**Background**

The technical workshop of a regional fire service builds and repairs the search equipment for its own stations. Crews look for people at night, outdoors and in large halls, and sometimes have to bring them a radio or medicine. The workshop needs an electric quadcopter with a searchlight, a stabilised camera and a video link. It will build 30 a year.

**Goals**

- Carry 1.5 kg of cargo besides its own equipment.
- Hover without cargo for 0.28 h (17 minutes) on about 1,000 W, and land with a fifth of the charge left.
- Give a full thrust of at least 1.5 times the weight with cargo, for gusts.
- Aim the light anywhere from level to straight down, set by hand before take-off. Turn the camera from the horizon to straight down, and 130 degrees to either side.
- Hold its place in halls without satellites.
- Let a crew change packs and stow the craft without tools.

**Constraints**

- Take-off mass without cargo: 8 kg.
- Turning rotors stay within a circle of 1.8 m. The craft is at most 700 mm high.
- Stowed, the body fits a locker 600 x 600 mm and 700 mm high. Nothing taken off it is longer than 700 mm.
- A landing at 1.5 m/s with cargo leaves no permanent bend.
- Supply: 22.2 V lithium packs, which the stations' chargers take.
- The stations' video link must fit: 32 x 70 x 80 mm, 170 g, 12 V, four M3 threads in a 36 x 50 mm pattern.
- A person beside the landed craft can cut the drive without the radio, with the hand well below the rotors.
- Dry weather, day and night. The body is signal red.
- Cost aim: 9,000 euros for parts and materials per craft, and 4,000 euros for all dedicated tooling.

---

**Lift within 1.8 metres**

The rotors come first, because they set the power. My running tally of parts settles at 9.17 kg, not 8. The loads use 9.1, which is within 1 percent, and I answer for the excess at the end. With cargo that is 10.6 kg, or 104 N. Each rotor lifts 22 N in hover and 26 N with cargo.

I compare 381 mm propellers with 559 mm ones. The ideal hover power of one rotor is T^1.5/√(2ρA): 199 W for the small one and 136 W for the large. At three quarters of ideal, four small rotors need 1,060 W at their shafts, which breaks the 1,000 W before any motor loss. Four large ones need about 720 W, or 900 W at 80 percent motor and controller efficiency. I take 559 mm on a motor diagonal of 1,000 mm. Neighbouring tips pass 148 mm apart, and the sweep is 1,559 mm.

Such a propeller should give 44 N for 1.1 N m at 4,350 rpm. Hover then takes 0.55 N m, and 0.65 with cargo, against the motor's rated 0.7 and peak 1.1. That leaves 7 percent with cargo and none at full thrust, so direct drive needs a heat test, and a taller stator if it fails. Two packs of 22.2 V and 8 Ah hold 355 Wh. Four fifths of that at 1,000 W lasts 0.28 h.

I buy the stators and magnet rings frameless and build them on turned aluminium bases and bells, with two 688 bearings in the base's one bore. Thrust pulls the rotor up against the bearing preload, so the preload must exceed 44 N. Two wave washers in series, with a sleeve between them, give about 65 N. Two share the travel, so errors in the stack matter less than with one.

**Arms that come off by hand**

The locker rules out fixed arms. Folding them down fails too: the motor would hang about 166 mm above the floor, with a propeller that reaches 280 mm each way. Upright it hits the floor, and crosswise it sticks out of the locker. So each arm plugs 90 mm deep into a socket. A snap button locks it, and a collar with a hand lever takes up the play. A three-pole plug in the arm's root mates as the arm slides home. A dowel in the socket enters a notch in the arm first, so the contacts meet in line and the motor stands upright.

Stiffness sizes the arm. A hard landing puts 78 N on its tip, which is only 21 MPa at the socket's mouth. But the rotors shake at 51 Hz in hover and 55 Hz with cargo. A tube 25 x 2.5 gives an estimated 92 N/mm at the tip; with 0.47 kg there it rings at √(92,000/0.47)/2π = 70 Hz. A wall of 1.25 throughout would cost two fifths of the section's stiffness at the root, where it counts. Instead I drill only the outer 160 mm out to 22.5, which saves 36 g per arm.

The sockets lie in milled clamps between two laser-cut 6061 plates, 36 mm apart. Carbon plate would be lighter. Aluminium costs less, takes clinch nuts, so that the frame's bolts tighten from above, and spreads the heat of the speed controllers screwed to it. Here the cost aim wins over the mass.

**Landing without a bend**

At 1.5 m/s with cargo the craft brings 11.9 J. Rubber feet with 5 mm of travel would peak at 5.0 kN, or 48 g. I let the gear itself be the spring: two hoops of 16 mm tube, with legs splayed 16 degrees. Bending of crossbar and leg adds up to 0.036 mm per newton at each leg, so all four give 111 N/mm. The craft sinks 16 mm and sees 1.7 kN, about 17 g.

Each leg then takes 430 N. At the saddle's edge, 148 mm inboard of the skid, the crossbar carries 64 N m. In a 16 x 1.5 tube that is about 280 MPa. One skid alone sizes the wall: the crossbars then bend from one end only, each of the two legs gives 0.030 mm per newton and takes 680 N, and the crossbar carries 101 N m. That is 445 MPa, beyond 6061 but just within the 455 or so that drawn 7075-T6 tube must reach. A wall of 1 gives a softer jolt, but would reach about 550. The legs need only a 0.8 wall, which sees about 410 at the elbows. The elbows see up to 69 N m at the ends of their bores, 155 MPa in a ring 20 by 16.25. Printed ASA would break there, so they are milled from 6061. The tees and toes carry less and are printed in ASA, then bonded as well as pinched, because a pinch alone creeps loose in plastic.

The saddles bear on posts whose spigots pass through the belly, so no landing load reaches the shell.

**A red skin from one tool**

At 30 a year, injection moulds for a body of this size would swallow the tooling money. I vacuum-form it in ABS and make the body symmetrical about the arm plane, so both halves come off one tool. Routing makes one the belly and the other the top, with a hatch of 226 x 208. The lid over it is a second forming. Four push latches on ball studs hold the lid, so a pack change is latches, straps and plugs.

The packs lie under the lid in printed cradles, with 2 mm of room at each side and 4 at each end, because soft packs vary and swell. The satellite receiver and compass belong far from the packs' currents. A printed turret lifts them 130 mm above the lid, and its cap ends at 625 mm, inside the height limit.

**Light, camera and wiring**

Two 10 mm rails carry a payload plate. The lamp, with 18 LEDs, swings in a bent yoke between nylon washers. At roughly 0.4 kg and 20 mm off its pivot it needs 0.08 N m. A thumb screw drawn to 200 N gives 200 x 0.2 x 3.9 mm x 2 faces = 0.3 N m. A pin in a slot stops it level and straight down.

The camera hangs on three bought hollow-shaft motors rated 0.015 N m. Roll is the worst axis, because the 17 g tilt motor sits 20 mm to one side, with about 9 g of bent arm roughly 15 mm out: 0.005 N m. Four silicone balls of 0.25 N/mm let the gimbal sway at 13 Hz, so about 7 percent of the shaking at 51 Hz gets through. Leads run through the hollow shafts, and hard stops keep them from winding up. The video link hangs on a bent bracket with its own four screws. A downward flow sensor holds the craft's place indoors.

The power board switches both packs, each behind an 80 A fuse of its own. Full thrust draws 120 A, or 60 from each pack, so the fuses hold if the packs share evenly. If one drops out, full thrust could blow the other's; a thrust limit for that has to be worked out. Without the fuses, a short on the board or in a motor's supply would meet only the packs' own protection, and could start a fire. A latching stop button under the tail, about 120 mm below the rotors, opens that switch without the flight controller. The phase leads run inside the arms. A fan blows in through the belly.

**Building and mending it**

Controllers and power board go on the lower plate, then clamps, sockets and deck. Next come the belly, landing gear, rails and payload, then the upper shell. Each motor is built bell down, so its spacers drop over the shaft, and clamped on its arm. Arms, packs and lid follow, and the propellers last, after a test of rotation. The speed controllers and the power board come out through windows under the packs.

**Check**

- Take-off mass of 8 kg: missed. The tally is 9.17 kg, the price of aluminium. Does the fire service accept that? If not, the craft must be recalculated with carbon plates and arms, which cost more and save only about 0.5 of their 1.15 kg, and with packs as small as 0.28 h of hover allows. Even that may not save the whole 1.17 kg.
- Cargo of 1.5 kg: missed. Lift and landing are reckoned with it, but it has no holder of its own and must be strapped to the payload plate. It could fall on someone, so the plate needs a holder that locks shut, placed for balance and out of the camera's and the flow sensor's view. Its size, place and lock have to be worked out.
- Hover of 0.28 h on 1,000 W: to be tested. With cargo I expect nearer 13 minutes.
- Thrust: 4 x 44/104 = 1.7 times the weight by calculation; to be tested.
- Rotor circle 1,559 mm and height 625 mm: met.
- Stowed: met. The body is 524 x 474 x 625 mm, and an arm with its propeller turned in line is 622 mm.
- Landing at 1.5 m/s: not shown. The crossbars see about 280 MPa on both skids, but 445 of their 455 or so if one takes it all. A thicker wall has to be worked out and tested, as has the payload plate under the cargo's 250 N.
- Light, level to straight down: met, but a landing at 17 g asks 1.3 N m of its 0.3 and may turn it, so it must be set anew after one. Camera, 150 degrees each way and straight down: met in movement but missed in view, as the lamp blocks its level view to the left and a brace of the gear crosses it to the right. The camera must hang low enough to look under both; its mount and the ground clearance have to be worked out.
- Holding place indoors: to be tested. The flow sensor needs a lit floor, which a level lamp doesn't give in a dark hall, so a light for it has to be designed.
- Packs and stowing without tools: met, by latches, straps, plugs and the arms' hand levers. Supply: met, two packs of 22.2 V. Video link: met, 32 x 70 x 80 mm with M3 at 36 x 50. Red body: met, painted.
- Stop button: about 120 mm below the rotors, but its switch isn't laid out yet. It must cut the drive even if one part of it fails closed; to be designed and tested.
- Cost: not costed; parts and tools must be priced before release. The shared shell tool, stock tubes, flat plates and printed fittings serve it.

Other weak spots remain. With the plates' give, I estimate whole-frame modes from 35 to 51 Hz, close to hover speed, and at full thrust the rotors turn at 73 Hz, close to the arms' own 70. Balanced rotors alone don't answer that: plates and arms must be stiffened, lest an arm crack over people, and I want a tap test on the first craft. The leads from the packs up to the fuses have only the packs' own protection, and a short there could still start a fire, so each pack needs a fuse at its own end. Open motors and vents mean no flying in rain; the brief asks for dry weather only.

The model below has no holder or lower camera yet, nor the other changes named here. Release waits for these, the tests and the answer on the mass.

design.py (build123d, millimetres) builds the pieces and their assembly, and ends with product, the parts list, where each made piece names the folder of its shop programs. Part 1 of 4:

FILE: design.py
"""Quadcopter of the 1 m class with searchlight, gimbal camera and video link. The nose points to -x."""
import functools
import math

from build123d import *


# ---- Layout
ARM_Z, MOTOR_RADIUS = 410, 500
ARM_ANGLES = (135, 225, 315, 45)  # front right, front left, rear left, rear right
SHEET = 2
PITCH = {2: 0.4, 2.5: 0.45, 3: 0.5, 4: 0.7, 5: 0.8}
CLEAR = {2: 2.4, 2.5: 2.9, 3: 3.4, 4: 4.5, 5: 5.5}
LEAD_IN, CLAMP_GAP, CORNER_R, POCKET_R = 0.3, 1, 2.2, 3.2
PIN_D, PIN_L, PIN_SEAT, PIN_HOLE = 3, 10, 2.98, 3.1  # dowel ISO 2338, the reamed hole that grips it, and the hole that it keys

# ---- Shell: a rounded box, a lens-shaped belt round it and four ogive fairings, blended into one skin
WALL, LID_WALL, DRAFT = 1.6, 2, 3
BOX_L, BOX_W, BOX_R, BOX_H, BOX_EDGE = 300, 296, 84, 64, 8
BELT_R, BELT_NOSE_H, BELT_SIDE_H, BELT_BLEND = 195, 43, 57, 9  # the tail is like the nose
FAIRING_FROM, FAIRING_L, FAIRING_R, FAIRING_END, FAIRING_BLEND = 110, 137, 46, 236, 6
HATCH_L, HATCH_W, HATCH_R, GASKET_W, GASKET_T, GASKET_SQUEEZED = 226, 208, 36, 6, 5.5, 3.7
STRIP_SPAN, STRIP_H, STRIP_T, STRIP_RADII = 44, 12, 1.3, (192, 193.2, 191.7)  # the lip inside the seam; radii at its foot, at the seam and at its top
GROMMETS, GROMMET_HOLE, GROMMET_PITCH, PAYLOAD_LEAD, WHIP_D, WHIP_ASIDE = ((-72, 92), (-8, -98)), 14, 4.4, 3, 1.2, 4
DRAINS, DRAIN_D = ((118, -40), (-128, 40)), 3
FAN_AT, FAN_SIZE, FAN_PITCH = (58, 104), (50, 50, 15), 40  # blows in through the belly
VENT_W, INLET_PITCH, INLETS, OUTLET_AT, OUTLET_L, OUTLET_PITCH, OUTLETS = 6, 9, (30, 42, 46, 42, 30), (-52, -8), 40, 13, 8
ARMING_AT, STOP_AT, PANEL_HOLE, STOP_HOLE = (127, 74), (127, 48), 10.2, 12.2  # under the tail, below the rotors
LID_L, LID_W, LID_R, LID_H, LID_EDGE, LID_DRAFT = 268, 264, 68, LID_WALL + GASKET_SQUEEZED, 4, 10
HUMP_L, HUMP_W, HUMP_H, HUMP_EDGE, HUMP_FOOT, HUMP_DRAFT = 108, 192, 60, 42, 4, 8
BUTTONS = [(x, y) for x in (-30, 30) for y in (-118, 118)]
BUTTON_D, BUTTON_H, BUTTON_TOP, BUTTON_ARC = 20, 5, 8, 8
STUD_FLANGE, STUD_NECK, STUD_BALL, STUD_H, STUD_THREAD = 1, 2.6, 4, 5.2, 8  # the ball stud that each button latches on
ROOF_SCREWS = [(x, y) for x in (-125, 125) for y in (-56, 56)]  # hold the upper shell, under the lid's ends
SPIGOT_D, SPIGOT_HOLE, WIDE_WASHER_D, WIDE_WASHER_T = 6, 6.5, 9, 0.8
TURRET_FOOT, TURRET_TOP = (1, 154, 56), (33, 86, 48)  # centre x, length, width
TURRET_H, TURRET_EDGE, TURRET_WALL, TURRET_ROOF, BOND = 130, 4, 1.8, 10, 0.6
CAP_X, CAP_D, CAP_FOOT, CAP_H, CAP_BELT = 52, 51, 43, 15, 6
CAP_ROOM, CAP_DEPTH, CAP_SCREW_R, CAP_SINK, CAP_FLOOR = 29, 10, 18.5, 4.5, 4
PILOT_HOLE, PILOT_DEPTH = 1.8, 8  # for the tapping screws
LID_LEAD_X, LEAD_HOLE = 68, 8
ANTENNA_X, ANTENNA_HOLE, ANTENNA_KNEE, ANTENNA_L, ANTENNA_RISE, ANTENNA_TURN = 104, 6.5, 18, 166, 41, -29  # SMA bulkhead
SEAL_T, SEAL_SQUEEZED = 1, 0.8  # rubber washer under the bulkhead's flange

# ---- Centre frame
PLATE_GAP, PLATE_R, DECK_L, DECK_R, DECK_EARS, LOBE_W, LOBE_END = 36, 120, 250, 80, (264, 126), 50, 184
SERVICE_WINDOW, SERVICE_Y, KEY_HOLE, CLINCH_HOLE = (104, 74), 71, 8, 4.2  # the power board and the speed controllers come out through the deck
SLOT_L, SLOT_W, SLOT_Y, PACK_SLOT_X, SIGNAL_SLOT_X = 34, 14, 61, -37, 37  # for the leads' grommets
CLAMP_AT, CLAMP_W, CLAMP_T, CLAMP_BOLT = (130, 176), 48, 8, 19.5
POST_D, POST_THREAD = 8, 10
POST_L = BOX_H - PLATE_GAP / 2 - SHEET
ESC_AT, ESC_SIZE, ESC_SCREW, FOOT_T = 92, (38, 70, 19), 23, 3
BOARD_L, BOARD_R, BOARD_T, BOARD_HOLE, BOARD_BORE, BOARD_LIFT = 100, 5, 1.6, 44, 3.2, 5
BOARD_ESC_PADS, BOARD_ESC_HOLE, BOARD_PACK_HOLE = ((42, -22), (42, -32)), 3, 4.4  # plus and minus, repeated on each side; for 14 and 10 AWG
BOARD_PACK_X, BOARD_PACK_Y, BOARD_AVIONICS, BOARD_PAYLOAD = (-28, -39), 9, (34, 0), ((-14, 42), (2, -42), (18, -42), (6, 42))
BOARD_STOP = (-33, 25)
FUSE_X, FUSE_SIZE = -12, (16, 8, 5)  # one behind each pack's plus pad
PACK_SIZE, PACK_Y, PACK_PAD, STRAP_X, STRAP_W, STRAP_T = (184, 68, 40), 64, 1, 66, 16, 1.2
PACK_R, CRADLE_WALL, CRADLE_LIP, CRADLE_BACK, CRADLE_H, CRADLE_SCREW = 5, 2.4, 9, 6.5, 10, 10
CRADLE_PLAY, PAD_PLAY, CUSHION = (4, 2), 0.3, (56, 8, 5.5)  # room at each end and at each side, as soft packs vary and swell; foam takes up that at the ends
XT90_X, XT90_Y, XT90_SIZE, XT90_PITCH, XT90_SCREW = -78, 12.5, (20, 11, 22), 11, (5, 9)
CONTROLLER_SIZE, CONTROLLER_X, PAD_T, RADIO_SIZE, RADIO_X = (48, 44, 16), 5, 3, (46, 30, 12), 70
PLUG_SIZE, MR60_SIZE, XT60_SIZE, XT90_NOSE, GRIP = (7, 4, 6), (20, 8, 14), (16, 8, 16), (12, 8, 16), 0.04
COAX_D, COAX_L, COAX_Y = 4, 8, 7  # MMCX plugs

# ---- Arms
ARM_D, ARM_INSERT, ARM_END = 25, 90, 520
ARM_WALL, ARM_TIP_BORE, ARM_TIP_L = 2.5, 22.5, 160  # thick at the root and light at the tip, so that it rings near 70 Hz, above the rotors' 51 to 55 in hover
SOCKET_D, SOCKET_NOSE, SOCKET_NOSE_L, SOCKET_CONE, SOCKET_FROM, SOCKET_END, SOCKET_PLAY = 32, 28, 30, 4, 122, 256, 0.15
SOCKET_BORE, SOCKET_LAND, SOCKET_ROOM, SOCKET_SLIT, SOCKET_SLIT_L = 22, 6, 28, 1.5, 28
NOTCH_W, NOTCH_L = 3.15, 13  # takes the socket's outer pin before the plug's contacts meet
CATCH_AT, CATCH_D, CATCH_HOLE, CATCH_UP, CATCH_L, CATCH_W, CATCH_T = 240.5, 5, 5.2, 16.5, 38, 7, 0.5  # a snap button locks the arm in
MT60_BODY, MT60_NOSE, MT60_L, MT60_NOSE_L = (11, 3.5), (9, 2.5), 16, 8  # three-cornered: radius to a corner, and its rounding
CARRIER_PLAY, CARRIER_WALL, CARRIER_EYE, CARRIER_L, GROOVE_W, GROOVE_Z = 0.1, 1.8, 9, 36, 3.6, 7.5
COLLAR_D, COLLAR_W, COLLAR_LUG, COLLAR_LUG_H, COLLAR_SCREW, COLLAR_SLIT = 32, 11, 24, 16, 19.5, 2
LEVER_TURN = 110
ARM_FROM, ARM_BORE = SOCKET_END - ARM_INSERT, ARM_D - 2 * ARM_WALL
MOUNT_L, MOUNT_W, MOUNT_H, MOUNT_BRIDGE, MOUNT_RING, MOUNT_BOLT, MOUNT_EAR = 40, 44, 18, 4, 12, 18, 6
MOUNT_FLOOR, MOUNT_SINK, MOUNT_HOLE, MOUNT_THREAD, STRAP_WALL = 3, 8.2, 12, 9, 2.5

# ---- Motors; heights are from the underside of the base
MOTOR_D, MOTOR_PCD, BASE_T, BASE_VENT, SPOKE_W, VENTS = 68, 30, 7, (21, 31.5), 5, 6  # four M4 on a circle of 30
STEP_D, STATOR_Z, TUBE_D, TUBE_H, TUBE_BORE, TUBE_LIP = 25, 10, 22, 24.5, 14, 1.5
BEARING_BORE, BEARING_D, BEARING_W, BEARING_Z, BEARING_PLAY = 8, 16, 5, 3, 0.02  # 688
LIP_Z = TUBE_H - TUBE_LIP
WAVE_D, WAVE_BORE, WAVE_T, WAVE_FITTED, WAVE_FREE, SLEEVE_D = 15.8, 12.5, 0.4, 1, 1.3, 15.9  # a wave washer at each end of the sleeve, drawn at its free height
STATOR_D, STATOR_H, SLOTS, POLES, AIR_GAP, MAGNET_T = 62, 12, 24, 28, 0.3, 1.5
RING_Z, RING_H, GLUE_PLAY = 8, 17, 0.05
RING_BORE = STATOR_D + 2 * (AIR_GAP + MAGNET_T)
BELL_Z, BELL_SPIGOT, BELL_ROOM, BELL_RECESS, BELL_RIM, BELL_CROWN, BELL_TOP = RING_Z + RING_H, 2, 62.5, 1.5, 3, 58, 5
BELL_VENT, BOSS_D, BOSS_H = (15, 27), 26, 11
SHAFT_D, SHAFT_HEAD, SHAFT_HEAD_H, SHAFT_SINK, SHAFT_SHORT, SHAFT_THREAD, SHAFT_TIP, SHAFT_TIP_L = 7.99, 11, 2, (11.5, 2.5), 1, 10, 3.95, 9
SPACER_D, SPACER_BORE, SHAFT_WASHER_T = 10.4, 8.1, 2.5
BEARING_SPACER_L, BELL_SPACER_L = LIP_Z - BEARING_Z - 2 * BEARING_W, BELL_Z + BELL_RECESS - LIP_Z
SLEEVE_L = BEARING_SPACER_L - 2 * WAVE_FITTED
PROP_D, PROP_HUB_D, PROP_HUB_H, PROP_PCD, PROP_TURNS = 559, 28, 10, 18, (8, 50, -14, 10)  # 22 x 7.2 inch: 44 N for 1.1 N m at 4350 rpm
BLADE = [(9, 18, 7, 4), (30, 29, 5, 18), (65, 48, 4.4, 22), (110, 57, 4.2, 15), (165, 51, 3.6, 10), (220, 39, 2.8, 7.5), (260, 25, 1.8, 6.5), (PROP_D / 2, 9, 0.8, 6)]  # radius, chord, height, angle
AIRFOIL = [(-0.55, -0.38), (-0.25, 0.17), (0.1, 0.5), (0.33, 0.3), (0.42, 0), (0.45, -0.3), (0.42, -0.47), (0.33, -0.5), (0.1, -0.45), (-0.25, -0.45), (-0.55, -0.5)]  # flat-bottomed; in chords and heights

# ---- Landing gear
GEAR_D, HOOP_X, HOOP_Y, HOOP_Z, SPLAY, BRACE_DOWN, SKID_L = 16, 110, 161, 326, 16, 101, 376
GEAR_WALL, CROSSBAR_WALL = 0.8, 1.5  # the crossbars take a landing on one skid
FIT_D, FIT_BORE, FIT_STOP, FIT_END_PLAY, FIT_SLIT, FIT_SLIT_L, BAND_D, BAND_W = 21, 16.25, 10, 0.2, 2, 19, 22.4, 10
LUG_D, LUG_W, LUG_OUT, LUG_BACK, NUT_POCKET, NUT_H, PINCH_WASHER_T = 9.6, 12, 12.6, 5, 5.8, 2.4, 0.5
ELBOW_D, ELBOW_L, ELBOW_R, ELBOW_SAW, ELBOW_SAW_OUT = 20, 37, 12, 40, 23
TEE_RUN, TEE_BRANCH, TEE_CROTCH = 40, 42, 14
TOE_SLEEVE, TOE_INSERT, TOE_TIP, TOE_WEB, TOE_SOLE = 36, 28, (73, 27), 7, 14
TOE_EYES = (((54, 11), 9), ((65, 21), 5))  # centre, diameter
LEG_SPAN = (HOOP_Z - FIT_D / 2) / math.cos(math.radians(SPLAY))
SADDLE_Y, SADDLE_T, SADDLE_BOLT, SADDLE_W, SADDLE_EAR = 100, 8, 14, 36, 5
BELLY_Z = ARM_Z - BOX_H

# ---- Payload rails and plate
RAIL_D, RAIL_WALL, RAIL_Y, RAIL_Z, RAIL_FROM, RAIL_L = 10, 1, 60, 306, -118, 212
HANGER_X, CLIP_X, CLIP_T, CLIP_D, CLIP_SCREW, CLIP_SLIT = (-94, 60), (-104, -20, 72), 8, 16, 11, 1.5
STEM_W, HANGER_D, HANGER_JAW, HANGER_SLIT_UP = 8, 15, 4.5, 1.5
CLIP_END, HANGER_H = CLIP_SCREW + STEM_W / 2, BELLY_Z - RAIL_Z
TRAY_FROM, TRAY_L, TRAY_W = -110, 202, 164
TRAY_WINDOW_AT, TRAY_WINDOW = (-65, 7), (70, 36)
TRAY_Z = RAIL_Z - CLIP_D / 2 - SHEET
BEND_R = 3

# ---- Searchlight; its own z is the beam, with 0 at the pivot
LAMP_AT, LAMP_TILT, PIVOT_UP, PIVOT_THREAD = (-53, -55, 204), 10, 12, 9
LAMP_D, LAMP_FRONT, LAMP_BACK, LAMP_EDGE, CUP_D, CUP_FLOOR, LAMP_WEB = 96, 31, -13, 6, 86, 19, 4
LAMP_FLATS, FLAT_TO, FINS, FIN_PITCH, FIN_GAP = 88, 16.5, 7, 9.5, 7  # cooling slots
LAMP_LEAD, LEAD_SEAL = 6.5, (7.4, 6)  # the lead's hole and the rubber seal in it
COVER_D, COVER_T, COVER_SKIRT, COVER_PLAY, COVER_LUG, COVER_LUG_W, COVER_SCREW_Z, LUG_ANGLES = 102, 3, 10, 0.3, 53.5, 12, 26.5, (45, 135, 225, 315)
LAMP_GASKET_T, LAMP_GASKET_SQUEEZED, LED_BOARD_D, LED_SCREW_R, LED_BORE = 3, 2, 85, 36.5, 2.7
LED_RINGS = ((15, 6, 0), (29, 12, 15))  # radius, count, first angle
REFLECTOR_LAND, REFLECTOR_FIELD, REFLECTOR_SINK, REFLECTOR_RELIEF, REFLECTOR_FOOT, REFLECTOR_EYE = 1.5, 74, 3, 1.5, 81, 7
LED_HOLE, LED_CUP, CUP_ANGLE, HEAD_POCKET = 5.5, 12, 60, (5, 3)
LENS_RIM, LENS_RIM_T, LENS_ROOM, LENS_PLAY = 13, 1, (4, 2.5), 0.05
YOKE_W, YOKE_H, YOKE_BORE, YOKE_PITCH, STOP_R, STOP_SLOT, STOP_DEPTH, STOP_PIN_L, WASHER_T = 31, 64, 5.3, (20, 64), 10.5, 3.5, 6, 10, 1
YOKE_INSIDE = LAMP_FLATS + 2 * WASHER_T
YOKE_POST_L = TRAY_Z - LAMP_AT[2] - YOKE_H

# ---- Gimbal; pan, roll and tilt cross in the camera
GIMBAL_AT, DAMPER_PITCH, GIMBAL_PLATE = (-67, 55, 217), 42, 52
DAMPER_D, DAMPER_H, DAMPER_WALL, DAMPER_NECK, DAMPER_LIP, DAMPER_BORE = 14, 15, 0.6, 5, 7.5, 3  # 0.25 N/mm each: the gimbal sinks 1.4 and sways at 13 Hz
GIMBAL_BOX, GIMBAL_BOX_H, GIMBAL_WALL, GIMBAL_SCREW = 38, 15, 2, 15
SERVO_D, SERVO_H, SERVO_BORE, SERVO_PCD, SERVO_THREAD = 22, 12, 5, 13, 4
ROLL_BACK, GIMBAL_BEND, GIMBAL_LEAD = 30, 5, 6
GIMBAL_STOP_R, ROLL_STOP_R, TILT_STOPS = 15, 16.5, (-30, 100)  # hard stops a little past each range keep the leads from winding up when the power is off
GIMBAL_PIN_L, ROLL_PIN_L, PEG_D, PEG_H, ROLL_TAIL = 12, 16, 5, 5, 14  # the stops' pins, which are clinch studs, and the pegs and the tail that they meet
CAMERA_W, CAMERA_H, CAMERA_FRONT, CAMERA_BACK, CAMERA_WALL, CAMERA_BOSS, FACE_T = 26, 38, 18, 16, 1.8, 1, 2
LENSES = ((8, 8), (-7, 13))  # height, diameter: thermal and daylight
GIMBAL_TOP = TRAY_Z - DAMPER_H - SHEET - GIMBAL_AT[2]
PAN_Z = GIMBAL_TOP - GIMBAL_BOX_H - SERVO_H
PAN_BACK, TILT_SIDE = ROLL_BACK + SHEET + SERVO_H, CAMERA_W / 2 + CAMERA_BOSS + SERVO_H

# ---- Video link and flow sensor
LINK_AT, LINK_SIZE, LINK_SCREW = (72, -10, 216), (32, 70, 80), (18, 25)
LINK_RING_AT, LINK_RING_D = (-8, 40), 22
BRACKET_W, BRACKET_T, BRACKET_R, BRACKET_FLANGE, BRACKET_BOLT = 50, 3, 4, 24, 15
BRACKET_WINDOW = (22, 84)
FLOW_AT, FLOW_SIZE = (35, 88), (26, 16, 9)  # holds the craft's place indoors; its view is clear for 29 degrees all round

LOW, HIGH = (Align.CENTER, Align.CENTER, Align.MIN), (Align.CENTER, Align.CENTER, Align.MAX)
SIDES = (-1, 1)
CORNERS = [(i, j) for i in SIDES for j in SIDES]


def at(point, way=(0, 0, 1)):
    """A place whose z points that way."""
    return Plane(point, z_dir=way).location


def polar(radius, angle):
    return radius * math.cos(math.radians(angle)), radius * math.sin(math.radians(angle))


def drill(d, depth):
    Cylinder(d / 2, depth, align=HIGH, mode=Mode.SUBTRACT)


def tap(d, depth):
    """A blind tapped hole, drilled three pitches deeper."""
    drill(d, depth)
    drill(d - PITCH[d], depth + 3 * PITCH[d])


def turned(*points):
    """The half section of a turned piece, from (radius, z) corners."""
    with BuildSketch(Plane.XZ) as section:
        Polygon(*points, align=None)
    return section.sketch


def stepped(*points):
    """A solid turned piece, from the corners of its outside."""
    with BuildPart() as part:
        revolve(turned((0, points[0][1]), *points, (0, points[-1][1])), Axis.Z)
    return part.part


def vents(radii):
    """Windows between the spokes of a motor's base or bell."""
    with BuildSketch() as windows:
        Circle(radii[1])
        Circle(radii[0], mode=Mode.SUBTRACT)
        with PolarLocations(radii[1], VENTS, 180 / VENTS):
            Rectangle(2 * radii[1], SPOKE_W, mode=Mode.SUBTRACT)
        fillet(windows.vertices().filter_by(lambda v: abs(v.Y) > 0.01), POCKET_R)
    return windows.sketch


# ================================================================ shell
def blend(a, b, width):
    """The nearer of two surfaces, with a fillet where they meet."""
    return min(a, b) - max(width - abs(a - b), 0) ** 2 / (4 * width)


def rounded_corner(a, b, radius):
    return math.hypot(max(a + radius, 0), max(b + radius, 0)) + min(max(a, b) + radius, 0) - radius


def off_box(x, y, z):
    side = rounded_corner(x - BOX_L / 2, y - BOX_W / 2, BOX_R) + z * math.tan(math.radians(DRAFT))
    return rounded_corner(side, z - BOX_H, BOX_EDGE)


def off_skin(x, y, z):
    """How far a point lies outside the skin. Belt and fairings lean in from the seam by the draft."""
    x, y, r, lean = abs(x), abs(y), math.hypot(x, y), z * math.tan(math.radians(DRAFT)) * (1 - z / BOX_H)
    fall = (BELT_R - BOX_L / 2) / (BELT_NOSE_H + (BELT_SIDE_H - BELT_NOSE_H) * (y / r) ** 2) ** 2
    belt = (r - BELT_R + fall * z * z) / math.hypot(1, 2 * fall * z)
    along, across = ((x + y) / math.sqrt(2) - FAIRING_FROM) / FAIRING_L, math.hypot((x - y) / math.sqrt(2), z) / FAIRING_R
    fairing = math.hypot(along, across) * (math.hypot(along, across) - 1) / math.hypot(along / FAIRING_L, across / FAIRING_R)
    fade = min(max(BOX_H - z, 0.01) / (2 * BOX_EDGE), 1)
    return blend(blend(belt, fairing, FAIRING_BLEND) + lean, off_box(x, y, z), BELT_BLEND * fade)


def reach(off, way):
    """Where a ray from the centre meets a surface."""
    near, far = 1, MOTOR_RADIUS
    while far - near > 1e-5:
        middle = (near + far) / 2
        near, far = (middle, far) if off(*(v * middle for v in way)) < 0 else (near, middle)
    return Vector(way) * near


def skin_point(angle, height, inset):
    on_box = reach(lambda x, y, z: off_box(x, y, height) - 1e-7, (*polar(1, angle), 0)) + Vector(0, 0, height)
    if height == BOX_H:
        return on_box - Vector(0, 0, inset)
    point = reach(off_skin, tuple(on_box.normalized()))
    normal = Vector(*(off_skin(*(point + d)) - off_skin(*(point - d)) for d in ((0.01, 0, 0), (0, 0.01, 0), (0, 0, 0.01 * bool(height)))))
    return point - normal.normalized() * inset


def ring_line(height, inset):
    """One closed line round the skin, in four like quarters."""
    points = [skin_point(1.5 * k, height, inset) for k in range(61)]
    ends = [Vector(0, (points[1] - points[0]).length, 0), Vector(-(points[-1] - points[-2]).length, 0, 0)]
    quarter = Edge.make_spline(points, ends, parameters=list(range(len(points))), scale=False)
    return Wire([quarter, quarter.mirror(Plane.YZ), quarter.rotate(Axis.Z, 180), quarter.mirror(Plane.XZ)])


@functools.cache
def hull(inset):
    """Half of the body, lofted from the seam up to the flat top."""
    heights = [(BOX_H - BOX_EDGE) * k / 16 for k in range(16)] + [BOX_H - BOX_EDGE + polar(BOX_EDGE, a)[1] for a in (0, 22.5, 45, 67.5, 90)]
    return Solid.make_loft([ring_line(height, inset) for height in heights])


@functools.cache
def half_shell():
    """Both halves come off one tool; each is screwed to the frame's posts and comes off again."""
    with BuildPart() as shell:
        add(hull(0))
        add(hull(WALL), mode=Mode.SUBTRACT)
        with PolarLocations(FAIRING_END + FAIRING_R / 2, 4, 45):
            Box(FAIRING_R, 2 * FAIRING_R, 2 * FAIRING_R, mode=Mode.SUBTRACT)
    return shell.part


GEAR_POSTS = [(i * HOOP_X + k * SADDLE_BOLT, j * SADDLE_Y) for i, j in CORNERS for k in SIDES]
RAIL_POSTS = [(x, j * (RAIL_Y + CLIP_SCREW)) for j in SIDES for x in HANGER_X]
BELLY_POSTS, LID_POSTS = GEAR_POSTS + RAIL_POSTS, BUTTONS + ROOF_SCREWS
FAN_SCREWS = [(FAN_AT[0] + i * FAN_PITCH / 2, FAN_AT[1] + j * FAN_PITCH / 2) for i, j in CORNERS]
BELLY_HOLES = [(BELLY_POSTS, SPIGOT_HOLE), (DRAINS, DRAIN_D), (FAN_SCREWS, CLEAR[3])]
BELLY_PORTS = [(GROMMETS, GROMMET_HOLE), ([ARMING_AT], PANEL_HOLE), ([STOP_AT], STOP_HOLE)]
BELLY_VENTS = ([((FAN_AT[0], FAN_AT[1] + (k - len(INLETS) // 2) * INLET_PITCH), length) for k, length in enumerate(INLETS)]
               + [((OUTLET_AT[0], OUTLET_AT[1] + (k - (OUTLETS - 1) / 2) * OUTLET_PITCH), OUTLET_L) for k in range(OUTLETS)])
LID_HOLES = [(BUTTONS, PANEL_HOLE), ([(ANTENNA_X, 0)], ANTENNA_HOLE), ([(LID_LEAD_X, 0)], LEAD_HOLE)]


def make_upper_shell():
    with BuildPart() as shell:
        add(half_shell())
        with BuildSketch(Plane.XY.offset(BOX_H)):
            RectangleRounded(HATCH_L, HATCH_W, HATCH_R)
            with Locations(*LID_POSTS):
                Circle(SPIGOT_HOLE / 2)
        extrude(amount=2 * WALL, both=True, mode=Mode.SUBTRACT)
    return shell.part


def make_lower_shell():
    """Built belly up, as it is formed."""
    with BuildPart() as shell:
        add(half_shell())
        with BuildSketch(Plane.XY.offset(BOX_H)):
            for places, d in BELLY_HOLES + BELLY_PORTS:
                with Locations(*[(x, -y) for x, y in places]):
                    Circle(d / 2)
            for (x, y), length in BELLY_VENTS:
                with Locations((x, -y)):
                    SlotOverall(length, VENT_W)
        extrude(amount=2 * WALL, both=True, mode=Mode.SUBTRACT)
    return shell.part


def make_seam_strip():
    """Bonded inside the lower shell's rim, between two fairings; the upper shell slips over it."""
    outer, inner = [(radius, k * STRIP_H / 2) for radius, k in zip(STRIP_RADII, (-1, 0, 1))], STRIP_RADII[2] - STRIP_T
    with BuildPart() as strip:
        with BuildSketch(Plane.XZ.rotated((0, 0, -STRIP_SPAN / 2))):
            with BuildLine():
                ThreePointArc(*outer)
                Polyline(outer[0], (inner, -STRIP_H / 2), (inner, STRIP_H / 2), outer[2])
            make_face()
        revolve(axis=Axis.Z, revolution_arc=STRIP_SPAN)
    return strip.part


@functools.cache
def crown(inset, below=0):
    """The lid's body: a shallow tray with a hump across it."""
    top, grow = LID_H - inset, below * math.tan(math.radians(LID_DRAFT)) - inset
    with BuildPart() as body:
        with BuildSketch(Plane.XY.offset(-below)):
            RectangleRounded(LID_L + 2 * grow, LID_W + 2 * grow, LID_R + grow)
        extrude(amount=top + below, taper=LID_DRAFT)
        fillet(body.edges().group_by(Axis.Z)[-1], LID_EDGE - inset)
        with BuildSketch(Plane.XY.offset(top)):
            SlotOverall(HUMP_W - 2 * inset, HUMP_L - 2 * inset, rotation=90)
        extrude(amount=HUMP_H, taper=HUMP_DRAFT)
        fillet(body.edges().group_by(Axis.Z)[-1], HUMP_EDGE - inset)
        fillet(body.faces().filter_by(Plane.XY).sort_by(Axis.Z)[1].inner_wires()[0].edges(), HUMP_FOOT + inset)
    return body.part


def make_lid():
    with BuildPart() as lid:
        add(crown(0))
        add(crown(LID_WALL, 1), mode=Mode.SUBTRACT)
        for places, d in LID_HOLES:
            with Locations(*[(x, y, LID_H + 1) for x, y in places]):
                drill(d, LID_H)
    return lid.part


def fin(inset, roof):
    with BuildPart() as body:
        for (x, length, width), z in ((TURRET_FOOT, 0), (TURRET_TOP, TURRET_H - roof)):
            with BuildSketch(Plane.XY.offset(z)):
                with Locations((x, 0)):
                    SlotOverall(length - 2 * inset, width - 2 * inset)
        loft()
    return body.part


CAP_SCREWS = [polar(CAP_SCREW_R, 180 + 120 * k) for k in range(3)]


def make_turret():
    """Stands on the lid, astride its hump."""
    with BuildPart() as turret:
        add(fin(0, 0))
        fillet(turret.edges().group_by(Axis.Z)[-1], TURRET_EDGE)
        add(fin(TURRET_WALL, TURRET_ROOF), mode=Mode.SUBTRACT)
        with BuildPart(mode=Mode.SUBTRACT):
            with Locations((0, 0, -LID_H)):
                add(crown(-BOND))
            Box(HUMP_L + 3 * HUMP_FOOT, LID_W, 2 * TURRET_H, mode=Mode.INTERSECT)
        with Locations((CAP_X, 0, TURRET_H)):
            drill(LEAD_HOLE, TURRET_ROOF)
            with Locations(*CAP_SCREWS):
                drill(PILOT_HOLE, PILOT_DEPTH)
    return turret.part


CAP_PROFILE, CAP_ARCS = [(CAP_FOOT / 2, 0), (CAP_D / 2, CAP_BELT - 2), (CAP_D / 2, CAP_BELT), (CAP_D / 2 - 5, CAP_H - 2), (8, CAP_H)], (7.4, 40)


def make_turret_cap():
    with BuildPart() as cap:
        with BuildSketch(Plane.XZ):
            with BuildLine():
                Polyline(CAP_PROFILE[4], (0, CAP_H), (0, 0), *CAP_PROFILE[:3])
                RadiusArc(CAP_PROFILE[2], CAP_PROFILE[3], -CAP_ARCS[0])
                RadiusArc(CAP_PROFILE[3], CAP_PROFILE[4], -CAP_ARCS[1])
            make_face()
        revolve(axis=Axis.Z)
        with Locations(Rot(180, 0, 0)):
            drill(CAP_ROOM, CAP_DEPTH)
        with Locations(*[(x, y, CAP_H) for x, y in CAP_SCREWS]):
            drill(CLEAR[2], CAP_H)
            drill(CAP_SINK, CAP_H - CAP_FLOOR)
    return cap.part


def make_lid_gasket():
    with BuildPart() as gasket:
        with BuildSketch():
            RectangleRounded(HATCH_L + 2 + 2 * GASKET_W, HATCH_W + 2 + 2 * GASKET_W, HATCH_R + 1 + GASKET_W)
            RectangleRounded(HATCH_L + 2, HATCH_W + 2, HATCH_R + 1, mode=Mode.SUBTRACT)
        extrude(amount=GASKET_T)
    return gasket.part


# ================================================================ centre frame
def frame_plate(middle, bolt_hole):
    """A plate's outline: its middle, and four lobes with the clamps' bolt holes."""
    with BuildSketch() as plate:
        add(middle)
        with PolarLocations(LOBE_END / 2, 4, 45):
            RectangleRounded(LOBE_END, LOBE_W, 4)
        fillet(plate.vertices().filter_by(lambda v: abs(abs(abs(v.X) - abs(v.Y)) / math.sqrt(2) - LOBE_W / 2) < 0.01 and math.hypot(v.X, v.Y) < CLAMP_AT[1]), 20)
        with Locations(*FRAME_BOLTS):
            Circle(bolt_hole / 2, mode=Mode.SUBTRACT)
    return plate.sketch


FRAME_BOLTS = [tuple((Rot(0, 0, angle) * Pos(r, j * CLAMP_BOLT)).position)[:2] for angle in ARM_ANGLES for r in CLAMP_AT for j in SIDES]
ESC_SCREWS = [place for i, j in CORNERS for place in ((i * ESC_AT, j * ESC_SCREW), (j * ESC_SCREW, i * ESC_AT))]
BOARD_SCREWS = [(i * BOARD_HOLE, j * BOARD_HOLE) for i, j in CORNERS]
FLOOR_NUTS = ESC_SCREWS + BOARD_SCREWS + FRAME_BOLTS
FLOOR_SLOTS = [Pos(0, j * SLOT_Y) for j in SIDES]
DECK_SLOTS = [*[Pos(PACK_SLOT_X, j * BOARD_PACK_Y) for j in SIDES], Pos(SIGNAL_SLOT_X, 0) * Rot(0, 0, 90)]


def make_lower_plate():
    with BuildPart() as plate:
        with BuildSketch():
            add(frame_plate(Circle(PLATE_R, mode=Mode.PRIVATE), CLINCH_HOLE))
            RectangleRounded(70, 70, 10, mode=Mode.SUBTRACT)
            with GridLocations(2 * SLOT_Y, 0, 2, 1):
                RectangleRounded(18, 90, 8, mode=Mode.SUBTRACT)
            with GridLocations(68, 2 * SLOT_Y, 2, 2):
                RectangleRounded(22, 18, 8, mode=Mode.SUBTRACT)
            with PolarLocations(ESC_AT, 4):
                RectangleRounded(24, 34, 6, mode=Mode.SUBTRACT)
            with Locations(*FLOOR_SLOTS):
                SlotOverall(SLOT_L, SLOT_W, mode=Mode.SUBTRACT)
            with Locations(*ESC_SCREWS, *BOARD_SCREWS):
                Circle(CLINCH_HOLE / 2, mode=Mode.SUBTRACT)
            with Locations(*BELLY_POSTS):
                Circle(CLEAR[3] / 2, mode=Mode.SUBTRACT)
        extrude(amount=SHEET)
    return plate.part


CRADLES = [Pos(i * (PACK_SIZE[0] / 2 + CRADLE_PLAY[0]), j * PACK_Y, 0) * Rot(0, 0, 90 - 90 * i) for i, j in CORNERS]
CRADLE_HOLES = [(CRADLE_BACK / 2, j * CRADLE_SCREW) for j in SIDES]
CRADLE_SCREWS = [tuple((cradle * Pos(x, y, 0)).position)[:2] for cradle in CRADLES for x, y in CRADLE_HOLES]
XT90_SCREWS = [(XT90_X + XT90_SIZE[0] / 2 + i * XT90_SCREW[0], j * XT90_Y + i * XT90_SCREW[1]) for i, j in CORNERS]


def make_deck():
    with BuildSketch() as middle:
        RectangleRounded(DECK_L, DECK_L, DECK_R)
        RectangleRounded(*DECK_EARS, 7)
    with BuildPart() as deck:
        with BuildSketch():
            add(frame_plate(middle.sketch, CLEAR[3]))
            with GridLocations(0, 2 * SERVICE_Y, 1, 2):
                RectangleRounded(*SERVICE_WINDOW, 6, mode=Mode.SUBTRACT)
            with GridLocations(224, 100, 2, 2):
                RectangleRounded(14, 30, 6, mode=Mode.SUBTRACT)
            with GridLocations(2 * ESC_AT, 2 * ESC_SCREW, 2, 2):
                Circle(KEY_HOLE / 2, mode=Mode.SUBTRACT)
            with GridLocations(0, 2 * PACK_Y, 1, 2):
                with GridLocations(2 * STRAP_X, PACK_SIZE[1] + STRAP_T, 2, 2):
                    SlotOverall(STRAP_W + 4, 3, mode=Mode.SUBTRACT)
            with Locations(*DECK_SLOTS):
                SlotOverall(SLOT_L, SLOT_W, mode=Mode.SUBTRACT)
            for places, d in ((LID_POSTS, CLEAR[3]), (XT90_SCREWS, CLINCH_HOLE), (CRADLE_SCREWS, CLEAR[2])):
                with Locations(*places):
                    Circle(d / 2, mode=Mode.SUBTRACT)
        extrude(amount=SHEET)
    return deck.part


def make_battery_cradle():
    """Takes one end of a pack, which lies toward -x; the straps hold it down."""
    inside = PACK_SIZE[1] + 2 * CRADLE_PLAY[1]
    with BuildPart() as cradle:
        with BuildSketch() as outline:
            with Locations(((CRADLE_BACK - CRADLE_LIP) / 2, 0)):
                Rectangle(CRADLE_BACK + CRADLE_LIP, inside + 2 * CRADLE_WALL)
            fillet(outline.vertices().group_by(Axis.X)[-1], PACK_R + CRADLE_WALL)
            RectangleRounded(PACK_SIZE[0], inside, PACK_R, align=(Align.MAX, Align.CENTER), mode=Mode.SUBTRACT)
        extrude(amount=CRADLE_H)
        chamfer(cradle.edges().group_by(Axis.Z)[-1], 0.6)
        with Locations(*[(x, y, CRADLE_H) for x, y in CRADLE_HOLES]):
            drill(PILOT_HOLE, CRADLE_H)
    return cradle.part


def make_cradle_cushion():
    with BuildPart() as cushion:
        with BuildSketch():
            RectangleRounded(*CUSHION[:2], 2)
        extrude(amount=CUSHION[2])
    return cushion.part


def make_battery_pad():
    """Lies loose between the cradles: it covers the service window and keeps the pack's soft skin off its edges."""
    with BuildPart() as pad:
        with BuildSketch():
            RectangleRounded(*[size + 2 * (play - PAD_PLAY) for size, play in zip(PACK_SIZE, CRADLE_PLAY)], PACK_R)
            with GridLocations(2 * STRAP_X, PACK_SIZE[1] + 2 * CRADLE_PLAY[1], 2, 2):
                RectangleRounded(STRAP_W + 4, 2 * CRADLE_PLAY[1], 1, mode=Mode.SUBTRACT)
        extrude(amount=PACK_PAD)
    return pad.part


def seat_block(tube, width, height, thickness, bolt):
    """Half of a tube clamp; the tube lies along z, and the bolts along y."""
    with BuildPart() as block:
        with BuildSketch():
            with Locations((0, (height + CLAMP_GAP / 2) / 2)):
                Rectangle(width, height - CLAMP_GAP / 2)
            Circle(tube / 2, mode=Mode.SUBTRACT)
        extrude(amount=thickness / 2, both=True)
        with Locations(*[at((i * bolt, height, 0), (0, 1, 0)) for i in SIDES]):
            drill(CLEAR[3], height)
    return block.part


def seat_strap(tube, width, ear, thickness, bolt):
    """The round half of a tube clamp, with two ears."""
    with BuildPart() as strap:
        with BuildSketch() as outline:
            Circle(tube / 2 + STRAP_WALL)
            Rectangle(width, 2 * ear)
            split(bisect_by=Plane.XZ.offset(-CLAMP_GAP / 2), keep=Keep.BOTTOM)
            fillet(outline.vertices().filter_by(lambda v: abs(v.Y - ear) < 0.01 and abs(v.X) < bolt), CORNER_R)
            Circle(tube / 2, mode=Mode.SUBTRACT)
        extrude(amount=thickness / 2, both=True)
        with Locations(*[at((i * bolt, ear, 0), (0, 1, 0)) for i in SIDES]):
            drill(CLEAR[3], ear)
    return strap.part


def make_socket_clamp():
    """The hole in its crown takes a pin of the socket, which places and clocks the socket in the frame."""
    with BuildPart() as clamp:
        add(seat_block(SOCKET_D, CLAMP_W, PLATE_GAP / 2, CLAMP_T, CLAMP_BOLT))
        with Locations(at((0, PLATE_GAP / 2, 0), (0, 1, 0))):
            drill(PIN_HOLE, PLATE_GAP / 2)
    return clamp.part


def post(length, spigot=0):
    with BuildPart() as pillar:
        Cylinder(POST_D / 2, length - spigot, align=LOW)
        Cylinder(SPIGOT_D / 2, length, align=LOW)
        chamfer([group[0] for group in (pillar.edges().group_by(Axis.Z)[k] for k in (0, -1))], LEAD_IN)
        with Locations((0, 0, length), Rot(180, 0, 0)):
            tap(3, POST_THREAD)
    return pillar.part


def make_post():
    """Its spigot passes through the shell's wall, so that the screw clamps metal on metal."""
    return post(POST_L, WALL)


def make_power_board():
    with BuildPart() as board:
        with BuildSketch():
            RectangleRounded(BOARD_L, BOARD_L, BOARD_R)
            with Locations(*BOARD_SCREWS):
                Circle(BOARD_BORE / 2, mode=Mode.SUBTRACT)
            with Locations(*[(x, j * BOARD_PACK_Y) for x in BOARD_PACK_X for j in SIDES]):
                Circle(BOARD_PACK_HOLE / 2, mode=Mode.SUBTRACT)
            with PolarLocations(0, 4):
                with Locations(*BOARD_ESC_PADS):
                    Circle(BOARD_ESC_HOLE / 2, mode=Mode.SUBTRACT)
        extrude(amount=BOARD_T)
    return board.part


def make_controller_pad():
    with BuildPart() as pad:
        with BuildSketch():
            RectangleRounded(CONTROLLER_SIZE[0] - 2, CONTROLLER_SIZE[1] - 2, 4)
        extrude(amount=PAD_T)
    return pad.part


# ================================================================ arms
def tube(d, wall, length):
    with BuildPart() as pipe:
        with BuildSketch():
            Circle(d / 2)
            Circle(d / 2 - wall, mode=Mode.SUBTRACT)
        extrude(amount=length)
    return pipe.part


def chamfered_tube(d, wall, length):
    with BuildPart() as pipe:
        add(tube(d, wall, length))
        chamfer(pipe.edges().filter_by(GeomType.CIRCLE), LEAD_IN)
    return pipe.part


def drill_point(d):
    """The height of the cone that a drill of 118 degrees leaves."""
    return d / 2 / math.tan(math.radians(59))


def socket_section():
    """Outside and bore, each from the mouth. The arm stops on one side of the land in the bore, and the receptacle's carrier on the other."""
    outer, nose, seat, land, room, length, c = SOCKET_D / 2, SOCKET_NOSE / 2, (ARM_D + SOCKET_PLAY) / 2, SOCKET_BORE / 2, SOCKET_ROOM / 2, SOCKET_END - SOCKET_FROM, LEAD_IN
    back = -ARM_INSERT - SOCKET_LAND
    return ([(nose - c, 0), (nose, -c), (nose, -SOCKET_NOSE_L), (outer, -SOCKET_NOSE_L - SOCKET_CONE), (outer, -length)],
            [(seat + c, 0), (seat, -c), (seat, -ARM_INSERT), (land, -ARM_INSERT), (land, back), (room, back), (room, c - length), (room + c, -length)])


def make_arm_socket():
    """y is up."""
    outside, bore = socket_section()
    with BuildPart() as socket:
        revolve(turned(*outside, *bore[::-1]), Axis.Z)
        with BuildSketch(Plane.YZ):
            SlotOverall(2 * SOCKET_SLIT_L, SOCKET_SLIT, rotation=90)
        extrude(amount=SOCKET_D, mode=Mode.SUBTRACT)
        for places, d in ((CLAMP_AT, PIN_SEAT), ([CATCH_AT], CATCH_HOLE)):
            with Locations(*[at((0, SOCKET_D / 2, r - SOCKET_END), (0, 1, 0)) for r in places]):
                drill(d, SOCKET_D / 2)
    return socket.part


MOUNT_RING_X = (MOUNT_L - MOUNT_RING) / 2
ARM_HOLES = [(CATCH_AT - ARM_FROM, CATCH_HOLE), (MOTOR_RADIUS - MOUNT_RING_X - ARM_FROM, PIN_HOLE)]


def arm_notch():
    with BuildSketch() as notch:
        SlotOverall(2 * NOTCH_L, NOTCH_W, rotation=90)
    return notch.sketch


def make_arm():
    """y is up. Its notch and the hole for the mount's pin lie in one line, which keeps the motor upright."""
    outer, root, tip, length, c = ARM_D / 2, ARM_BORE / 2, ARM_TIP_BORE / 2, ARM_END - ARM_FROM, LEAD_IN
    step = length - ARM_TIP_L
    with BuildPart() as arm:
        revolve(turned((outer - c, 0), (outer, c), (outer, length - c), (outer - c, length), (tip + c, length), (tip, length - c),
                       (tip, step), (root, step - drill_point(ARM_TIP_BORE - ARM_BORE)), (root, c), (root + c, 0)), Axis.Z)
        extrude(Plane.XZ * arm_notch(), ARM_D, dir=(0, 1, 0), mode=Mode.SUBTRACT)
        for z, d in ARM_HOLES:
            with Locations(at((0, outer, z), (0, 1, 0))):
                drill(d, outer)
    return arm.part


def mt60(size, grow=0):
    """The section of an MT60 plug, with a flat side toward y."""
    with BuildSketch() as section:
        RegularPolygon(size[0] + 2 * grow, 3, rotation=-90)
        fillet(section.vertices(), size[1] + grow)
    return section.sketch


def make_plug_carrier():
    """Bonded into the arm's root, with its groove under the notch; it holds the plug on the arm's axis."""
    length = MT60_L + CARRIER_WALL
    with BuildPart() as carrier:
        Cylinder((ARM_BORE - CARRIER_PLAY) / 2, length, align=LOW)
        chamfer(carrier.edges().group_by(Axis.Z)[-1], 0.6)
        extrude(mt60(MT60_BODY, CARRIER_PLAY), MT60_L, mode=Mode.SUBTRACT)
        with Locations((0, GROOVE_Z, 0)):
            Box(GROOVE_W, ARM_BORE, length, align=(Align.CENTER, Align.MIN, Align.MIN), mode=Mode.SUBTRACT)
        with Locations((0, 0, length)):
            drill(CARRIER_EYE, length)
    return carrier.part


CARRIER_D, CARRIER_PIN_Z = SOCKET_ROOM - 4 * CARRIER_PLAY, CLAMP_AT[0] + SOCKET_LAND - ARM_FROM


def make_receptacle_carrier():
    """z = 0 lies against the socket's land. The inner pin holds it with a little float, so that the plug finds the receptacle."""
    depth = MT60_L - SOCKET_LAND
    with BuildPart() as carrier:
        Cylinder(CARRIER_D / 2, CARRIER_L, align=HIGH)
        chamfer(carrier.edges().group_by(Axis.Z)[-1], 0.6)
        with Locations(at((0, 0, -CARRIER_L), (0, 0, -1))):
            drill(CARRIER_D - 2 * CARRIER_WALL, CARRIER_L - CARRIER_WALL)
        extrude(mt60(MT60_BODY, CARRIER_PLAY + CARRIER_WALL), -depth - CARRIER_WALL)
        extrude(mt60(MT60_BODY, CARRIER_PLAY), -depth, mode=Mode.SUBTRACT)
        drill(CARRIER_EYE, CARRIER_L)
        with Locations(at((0, CARRIER_D / 2, CARRIER_PIN_Z), (0, 1, 0))):
            drill(PIN_HOLE, CARRIER_D / 2)
    return carrier.part


def slit(width, length):
    """Opens a clamp's eye toward x."""
    Box(length, width, length, align=(Align.MIN, Align.CENTER, Align.CENTER), mode=Mode.SUBTRACT)


def collar_outline():
    with BuildSketch() as outline:
        Circle(COLLAR_D / 2)
        Rectangle(COLLAR_LUG, COLLAR_LUG_H, align=(Align.MIN, Align.CENTER))
        fillet(outline.vertices().filter_by(lambda v: 0 < v.X < COLLAR_SCREW), CORNER_R)
        fillet(outline.vertices().group_by(Axis.X)[-1], 1)
        Circle((SOCKET_NOSE + SOCKET_PLAY) / 2, mode=Mode.SUBTRACT)
    return outline.sketch


def make_collar():
    with BuildPart() as collar:
        extrude(collar_outline(), COLLAR_W / 2, both=True)
        slit(COLLAR_SLIT, COLLAR_LUG)
        with Locations(at((COLLAR_SCREW, COLLAR_LUG_H / 2, 0), (0, 1, 0))):
            drill(CLEAR[4], COLLAR_LUG_H / 2)
            drill(4, COLLAR_LUG_H)
    return collar.part


MOTOR_SCREWS = [polar(MOTOR_PCD / 2, 45 + 90 * k) for k in range(4)]


def make_motor_mount():
    """The arm lies along x through the origin. A pin in the inner ring's crown places and clocks the mount on it."""
    with BuildPart() as mount:
        with Locations((0, 0, MOUNT_H)):
            Box(MOUNT_L, MOUNT_W, MOUNT_H - CLAMP_GAP / 2, align=HIGH)
        Cylinder(ARM_D / 2, MOUNT_L, rotation=(0, 90, 0), mode=Mode.SUBTRACT)
        with Locations((0, 0, MOUNT_H - MOUNT_BRIDGE)):
            Box(MOUNT_L - 2 * MOUNT_RING, MOUNT_W, MOUNT_H, align=HIGH, mode=Mode.SUBTRACT)
        with Locations(Rot(180, 0, 0)):
            drill(MOUNT_HOLE, MOUNT_H)
            with Locations((-MOUNT_RING_X, 0)):
                drill(PIN_SEAT, MOUNT_H)
            with Locations(*MOTOR_SCREWS):
                drill(CLEAR[4], MOUNT_H)
                drill(MOUNT_SINK, MOUNT_H - MOUNT_FLOOR)
            with GridLocations(2 * MOUNT_RING_X, 2 * MOUNT_BOLT, 2, 2):
                tap(3, MOUNT_THREAD)
    return mount.part


def make_mount_cap():
    return seat_strap(ARM_D, MOUNT_W, MOUNT_EAR, MOUNT_RING, MOUNT_BOLT)

# ================================================================ motors
def base_section():
    """Outside and bore, each from the underside up. One seat takes both bearings: the upper is bonded against the lip, and the lower slides under a wave washer."""
    rim, step, neck, seat, lip, c = MOTOR_D / 2, STEP_D / 2, (TUBE_D - GLUE_PLAY) / 2, (BEARING_D + BEARING_PLAY) / 2, TUBE_BORE / 2, LEAD_IN
    return ([(rim - 1, 0), (rim, 1), (rim, BASE_T), (step, BASE_T), (step, STATOR_Z), (neck, STATOR_Z), (neck, TUBE_H - c), (neck - c, TUBE_H)],
            [(seat + c, 0), (seat, c), (seat, LIP_Z), (lip, LIP_Z), (lip, TUBE_H)])


def make_motor_base():
    outside, bore = base_section()
    with BuildPart() as base:
        revolve(turned(*outside, *bore[::-1]), Axis.Z)
        extrude(vents(BASE_VENT), BASE_T, mode=Mode.SUBTRACT)
        with Locations((0, 0, BASE_T)):
            with Locations(*MOTOR_SCREWS):
                drill(4, BASE_T)
    return base.part


def bell_section():
    """Outside and bore, each from the underside up; z = 0 is the face that lies on the magnet ring."""
    rim, spigot, room, boss, bore, c = MOTOR_D / 2, (RING_BORE - GLUE_PLAY) / 2, BELL_ROOM / 2, BOSS_D / 2, BEARING_BORE / 2, LEAD_IN
    return ([(spigot - c, -BELL_SPIGOT), (spigot, c - BELL_SPIGOT), (spigot, 0), (rim, 0), (rim, BELL_RIM), (BELL_CROWN / 2, BELL_TOP), (boss, BELL_TOP), (boss, BOSS_H - c), (boss - c, BOSS_H)],
            [(room, -BELL_SPIGOT), (room, BELL_RECESS), (bore + c, BELL_RECESS), (bore, BELL_RECESS + c), (bore, BOSS_H - SHAFT_SINK[1]), (SHAFT_SINK[0] / 2, BOSS_H - SHAFT_SINK[1]), (SHAFT_SINK[0] / 2, BOSS_H)])


def make_motor_bell():
    outside, bore = bell_section()
    with BuildPart() as bell:
        revolve(turned(*outside, *bore[::-1]), Axis.Z)
        extrude(vents(BELL_VENT), BOSS_H, mode=Mode.SUBTRACT)
        with Locations(*[(0, j * PROP_PCD / 2, BOSS_H) for j in SIDES]):
            drill(3, BOSS_H)
    return bell.part


def shaft_section():
    """Its end screw clamps bell, spacers and inner rings against its head, which takes the thrust; its tip centres the propeller. It carries no torque."""
    journal, head, tip, c = SHAFT_D / 2, SHAFT_HEAD / 2, SHAFT_TIP / 2, LEAD_IN
    foot, seat = BEARING_Z + SHAFT_SHORT, BELL_Z + BOSS_H - SHAFT_SINK[1]
    top = seat + SHAFT_HEAD_H
    return [(journal - c, foot), (journal, foot + c), (journal, seat), (head, seat), (head, top - c), (head - c, top), (tip, top), (tip, top + SHAFT_TIP_L - c), (tip - c, top + SHAFT_TIP_L)]


def make_motor_shaft():
    with BuildPart() as shaft:
        add(stepped(*shaft_section()))
        with Locations(at((0, 0, BEARING_Z + SHAFT_SHORT), (0, 0, -1))):
            tap(5, SHAFT_THREAD)
    return shaft.part


def make_bearing_spacer():
    return tube(SPACER_D, (SPACER_D - SPACER_BORE) / 2, BEARING_SPACER_L)


def make_bearing_sleeve():
    """Lies between the two wave washers, which bear on the outer rings."""
    return tube(SLEEVE_D, (SLEEVE_D - TUBE_BORE) / 2, SLEEVE_L)


def make_wave_washer():
    """It has three waves. Two in series preload the bearings with about 65 N, more than the full thrust that works against it, and take up what the stack is long or short."""
    def rim(d):
        return Edge.make_spline([Vector(*polar(d / 2, a), (WAVE_FITTED - WAVE_T + polar(WAVE_FREE - WAVE_T, 3 * a)[0]) / 2) for a in range(0, 360, 15)], periodic=True)

    with BuildPart() as washer:
        add(Solid.extrude(Face.make_surface_from_curves(rim(WAVE_BORE), rim(WAVE_D)), (0, 0, WAVE_T)))
    return washer.part


def make_bell_spacer():
    return tube(SPACER_D, (SPACER_D - SPACER_BORE) / 2, BELL_SPACER_L)


def make_shaft_washer():
    """Thick, as it bridges the lower bearing's bore without touching the shaft."""
    return tube(SPACER_D, (SPACER_D - CLEAR[5]) / 2, SHAFT_WASHER_T)


def make_propeller_plate():
    with BuildPart() as plate:
        with BuildSketch():
            Circle(BOSS_D / 2)
            with GridLocations(0, PROP_PCD, 1, 2):
                Circle(CLEAR[3] / 2, mode=Mode.SUBTRACT)
        extrude(amount=SHEET)
    return plate.part


def make_stator():
    """24 teeth with their coils."""
    with BuildPart() as stator:
        with BuildSketch():
            Circle(STATOR_D / 2)
            Circle(STATOR_D / 2 - 1.5, mode=Mode.SUBTRACT)
            with PolarLocations(STATOR_D / 2, SLOTS, 180 / SLOTS):
                Rectangle(4, 1.6, mode=Mode.SUBTRACT)
            with PolarLocations(24.5, SLOTS):
                Rectangle(11, 2.8)
            Circle(20)
            Circle(TUBE_D / 2, mode=Mode.SUBTRACT)
        extrude(amount=STATOR_H)
        with Locations((0, 0, STATOR_H / 2)):
            with PolarLocations(25, SLOTS):
                Box(8, 5, STATOR_H + 5)
    return stator.part


def make_magnet_ring():
    """A steel ring lined with 28 magnets."""
    with BuildPart() as ring:
        add(tube(MOTOR_D, (MOTOR_D - RING_BORE) / 2, RING_H))
        with BuildSketch(Plane.XY.offset(STATOR_Z - RING_Z)):
            with PolarLocations(STATOR_D / 2 + AIR_GAP, POLES):
                Rectangle(MAGNET_T + 0.2, 5.6, align=(Align.MIN, Align.CENTER))
        extrude(amount=STATOR_H)
    return ring.part


def bearing_ring(bore, outside):
    return tube(outside, (outside - bore) / 2, BEARING_W)


def propeller(hand):
    """hand: 1 turns anticlockwise, seen from above."""
    with BuildPart() as blade:
        for radius, chord, thick, angle in BLADE:
            with BuildSketch(Plane((radius, 0, PROP_HUB_H / 2), (0, *polar(1, hand * angle)), (1, 0, 0))):
                with BuildLine():
                    foil = Spline(*[(hand * x * chord, y * thick) for x, y in AIRFOIL])
                    Line(foil @ 1, foil @ 0)
                make_face()
        loft()
    with BuildPart() as prop:
        Cylinder(PROP_HUB_D / 2, PROP_HUB_H, align=LOW)
        with PolarLocations(0, 2):
            add(blade.part)
        with Locations((0, 0, PROP_HUB_H)):
            drill(4, PROP_HUB_H)
            with GridLocations(0, PROP_PCD, 1, 2):
                drill(3.2, PROP_HUB_H)
    return prop.part


# ================================================================ landing gear
def lug(place):
    """The pinch lug at a fitting's mouth; the place's z points out of the mouth, and the lug lies toward x."""
    with Locations(place * Pos(LUG_OUT, 0, -LUG_BACK)):
        Cylinder(LUG_D / 2, LUG_W, rotation=(90, 0, 0))
        Box(LUG_OUT, LUG_W, LUG_D, align=(Align.MAX, Align.CENTER, Align.CENTER))


def socket_for_tube(place, depth):
    with Locations(place):
        drill(FIT_BORE, depth)
        Cone(FIT_BORE / 2, FIT_BORE / 2 + 0.6, 0.6, align=HIGH, mode=Mode.SUBTRACT)
        Box(FIT_D, FIT_SLIT, FIT_SLIT_L, align=(Align.MIN, Align.CENTER, Align.MAX), mode=Mode.SUBTRACT)


def pinch_place(place, side=1):
    """Where the head of a mouth's pinch screw bears."""
    return place * Pos(LUG_OUT, side * LUG_W / 2, -LUG_BACK) * Rot(-90 * side, 0, 0) * Rot(0, 0, 90)


def pinch_holes(places):
    """A screw hole across each lug, with a pocket that holds its nut."""
    with Locations(*places):
        drill(CLEAR[3], LUG_W)
    with BuildSketch(*[Plane(place * Pos(0, 0, NUT_H - LUG_W)) for place in places]) as pockets:
        RegularPolygon(NUT_POCKET / 2, 6, major_radius=False)
    extrude(pockets.sketch, -NUT_H - 1, mode=Mode.SUBTRACT)


ELBOW_MOUTHS = [Rot(0, -90, 0) * Pos(0, 0, ELBOW_L), Rot(0, 180 - SPLAY, 0) * Rot(0, 0, 180) * Pos(0, 0, ELBOW_L)]
ELBOW_SCREWS = [pinch_place(place, side) for place, side in zip(ELBOW_MOUTHS, (1, -1))]
TEE_MOUTH = Pos(0, 0, TEE_BRANCH)
TEE_SCREWS = [pinch_place(TEE_MOUTH), *[Pos(i * TEE_CROTCH, LUG_W / 2, TEE_CROTCH) * Rot(-90, 0, 0) for i in SIDES]]
TOE_MOUTH = Rot(0, -90, 0)
TOE_SCREWS = [pinch_place(TOE_MOUTH)]


def make_elbow():
    """The crossbar comes from -x, and the leg leaves downward and outward. It carries a landing's whole moment, so it is of metal."""
    depth = ELBOW_L - FIT_STOP + FIT_END_PLAY
    with BuildPart() as elbow:
        with BuildLine():
            FilletPolyline(ELBOW_MOUTHS[0].position, (0, 0, 0), ELBOW_MOUTHS[1].position, radius=ELBOW_R)
        with BuildSketch(Plane(ELBOW_MOUTHS[0])):
            Circle(ELBOW_D / 2)
        sweep()
        for place in ELBOW_MOUTHS:
            with Locations(place):
                Cylinder(BAND_D / 2, BAND_W, align=HIGH)
            lug(place)
            with Locations(place):
                add(stepped((FIT_BORE / 2 + 0.6, 0), (FIT_BORE / 2, -0.6), (FIT_BORE / 2, -depth), (0.1, -depth - drill_point(FIT_BORE))), mode=Mode.SUBTRACT)
            with Locations(place * Pos(ELBOW_SAW_OUT, 0, -LUG_BACK)):
                Cylinder(ELBOW_SAW / 2, FIT_SLIT, rotation=(90, 0, 0), mode=Mode.SUBTRACT)
        with Locations(*ELBOW_SCREWS):
            drill(CLEAR[3], LUG_W / 2)
            drill(3, LUG_W)
    return elbow.part


def make_tee():
    """Wraps round the through tube along x; it is bonded to both tubes, and slit on the side of its branch, so that three screws close it on the glue."""
    with BuildPart() as tee:
        Cylinder(FIT_D / 2, TEE_RUN, rotation=(0, 90, 0))
        Cylinder(FIT_D / 2 - 0.1, TEE_BRANCH, align=LOW)
        with BuildSketch(Plane.XZ) as gusset:
            Rectangle(2 * TEE_CROTCH + LUG_D, TEE_CROTCH + LUG_D / 2, align=(Align.CENTER, Align.MIN))
            fillet(gusset.vertices().group_by(Axis.Y)[-1], LUG_D / 2)
        extrude(amount=LUG_W / 2, both=True)
        with Locations(TEE_MOUTH):
            Cylinder(BAND_D / 2, BAND_W, align=HIGH)
        lug(TEE_MOUTH)
        socket_for_tube(TEE_MOUTH, TEE_BRANCH - FIT_STOP)
        Cylinder(FIT_BORE / 2, TEE_RUN, rotation=(0, 90, 0), mode=Mode.SUBTRACT)
        with Locations(*[at((i * TEE_RUN / 2, 0, 0), (i, 0, 0)) for i in SIDES]):
            Cone(FIT_BORE / 2, FIT_BORE / 2 + 0.6, 0.6, align=HIGH, mode=Mode.SUBTRACT)
        Box(TEE_RUN, FIT_SLIT, TEE_BRANCH, align=LOW, mode=Mode.SUBTRACT)
        pinch_holes(TEE_SCREWS)
    return tee.part
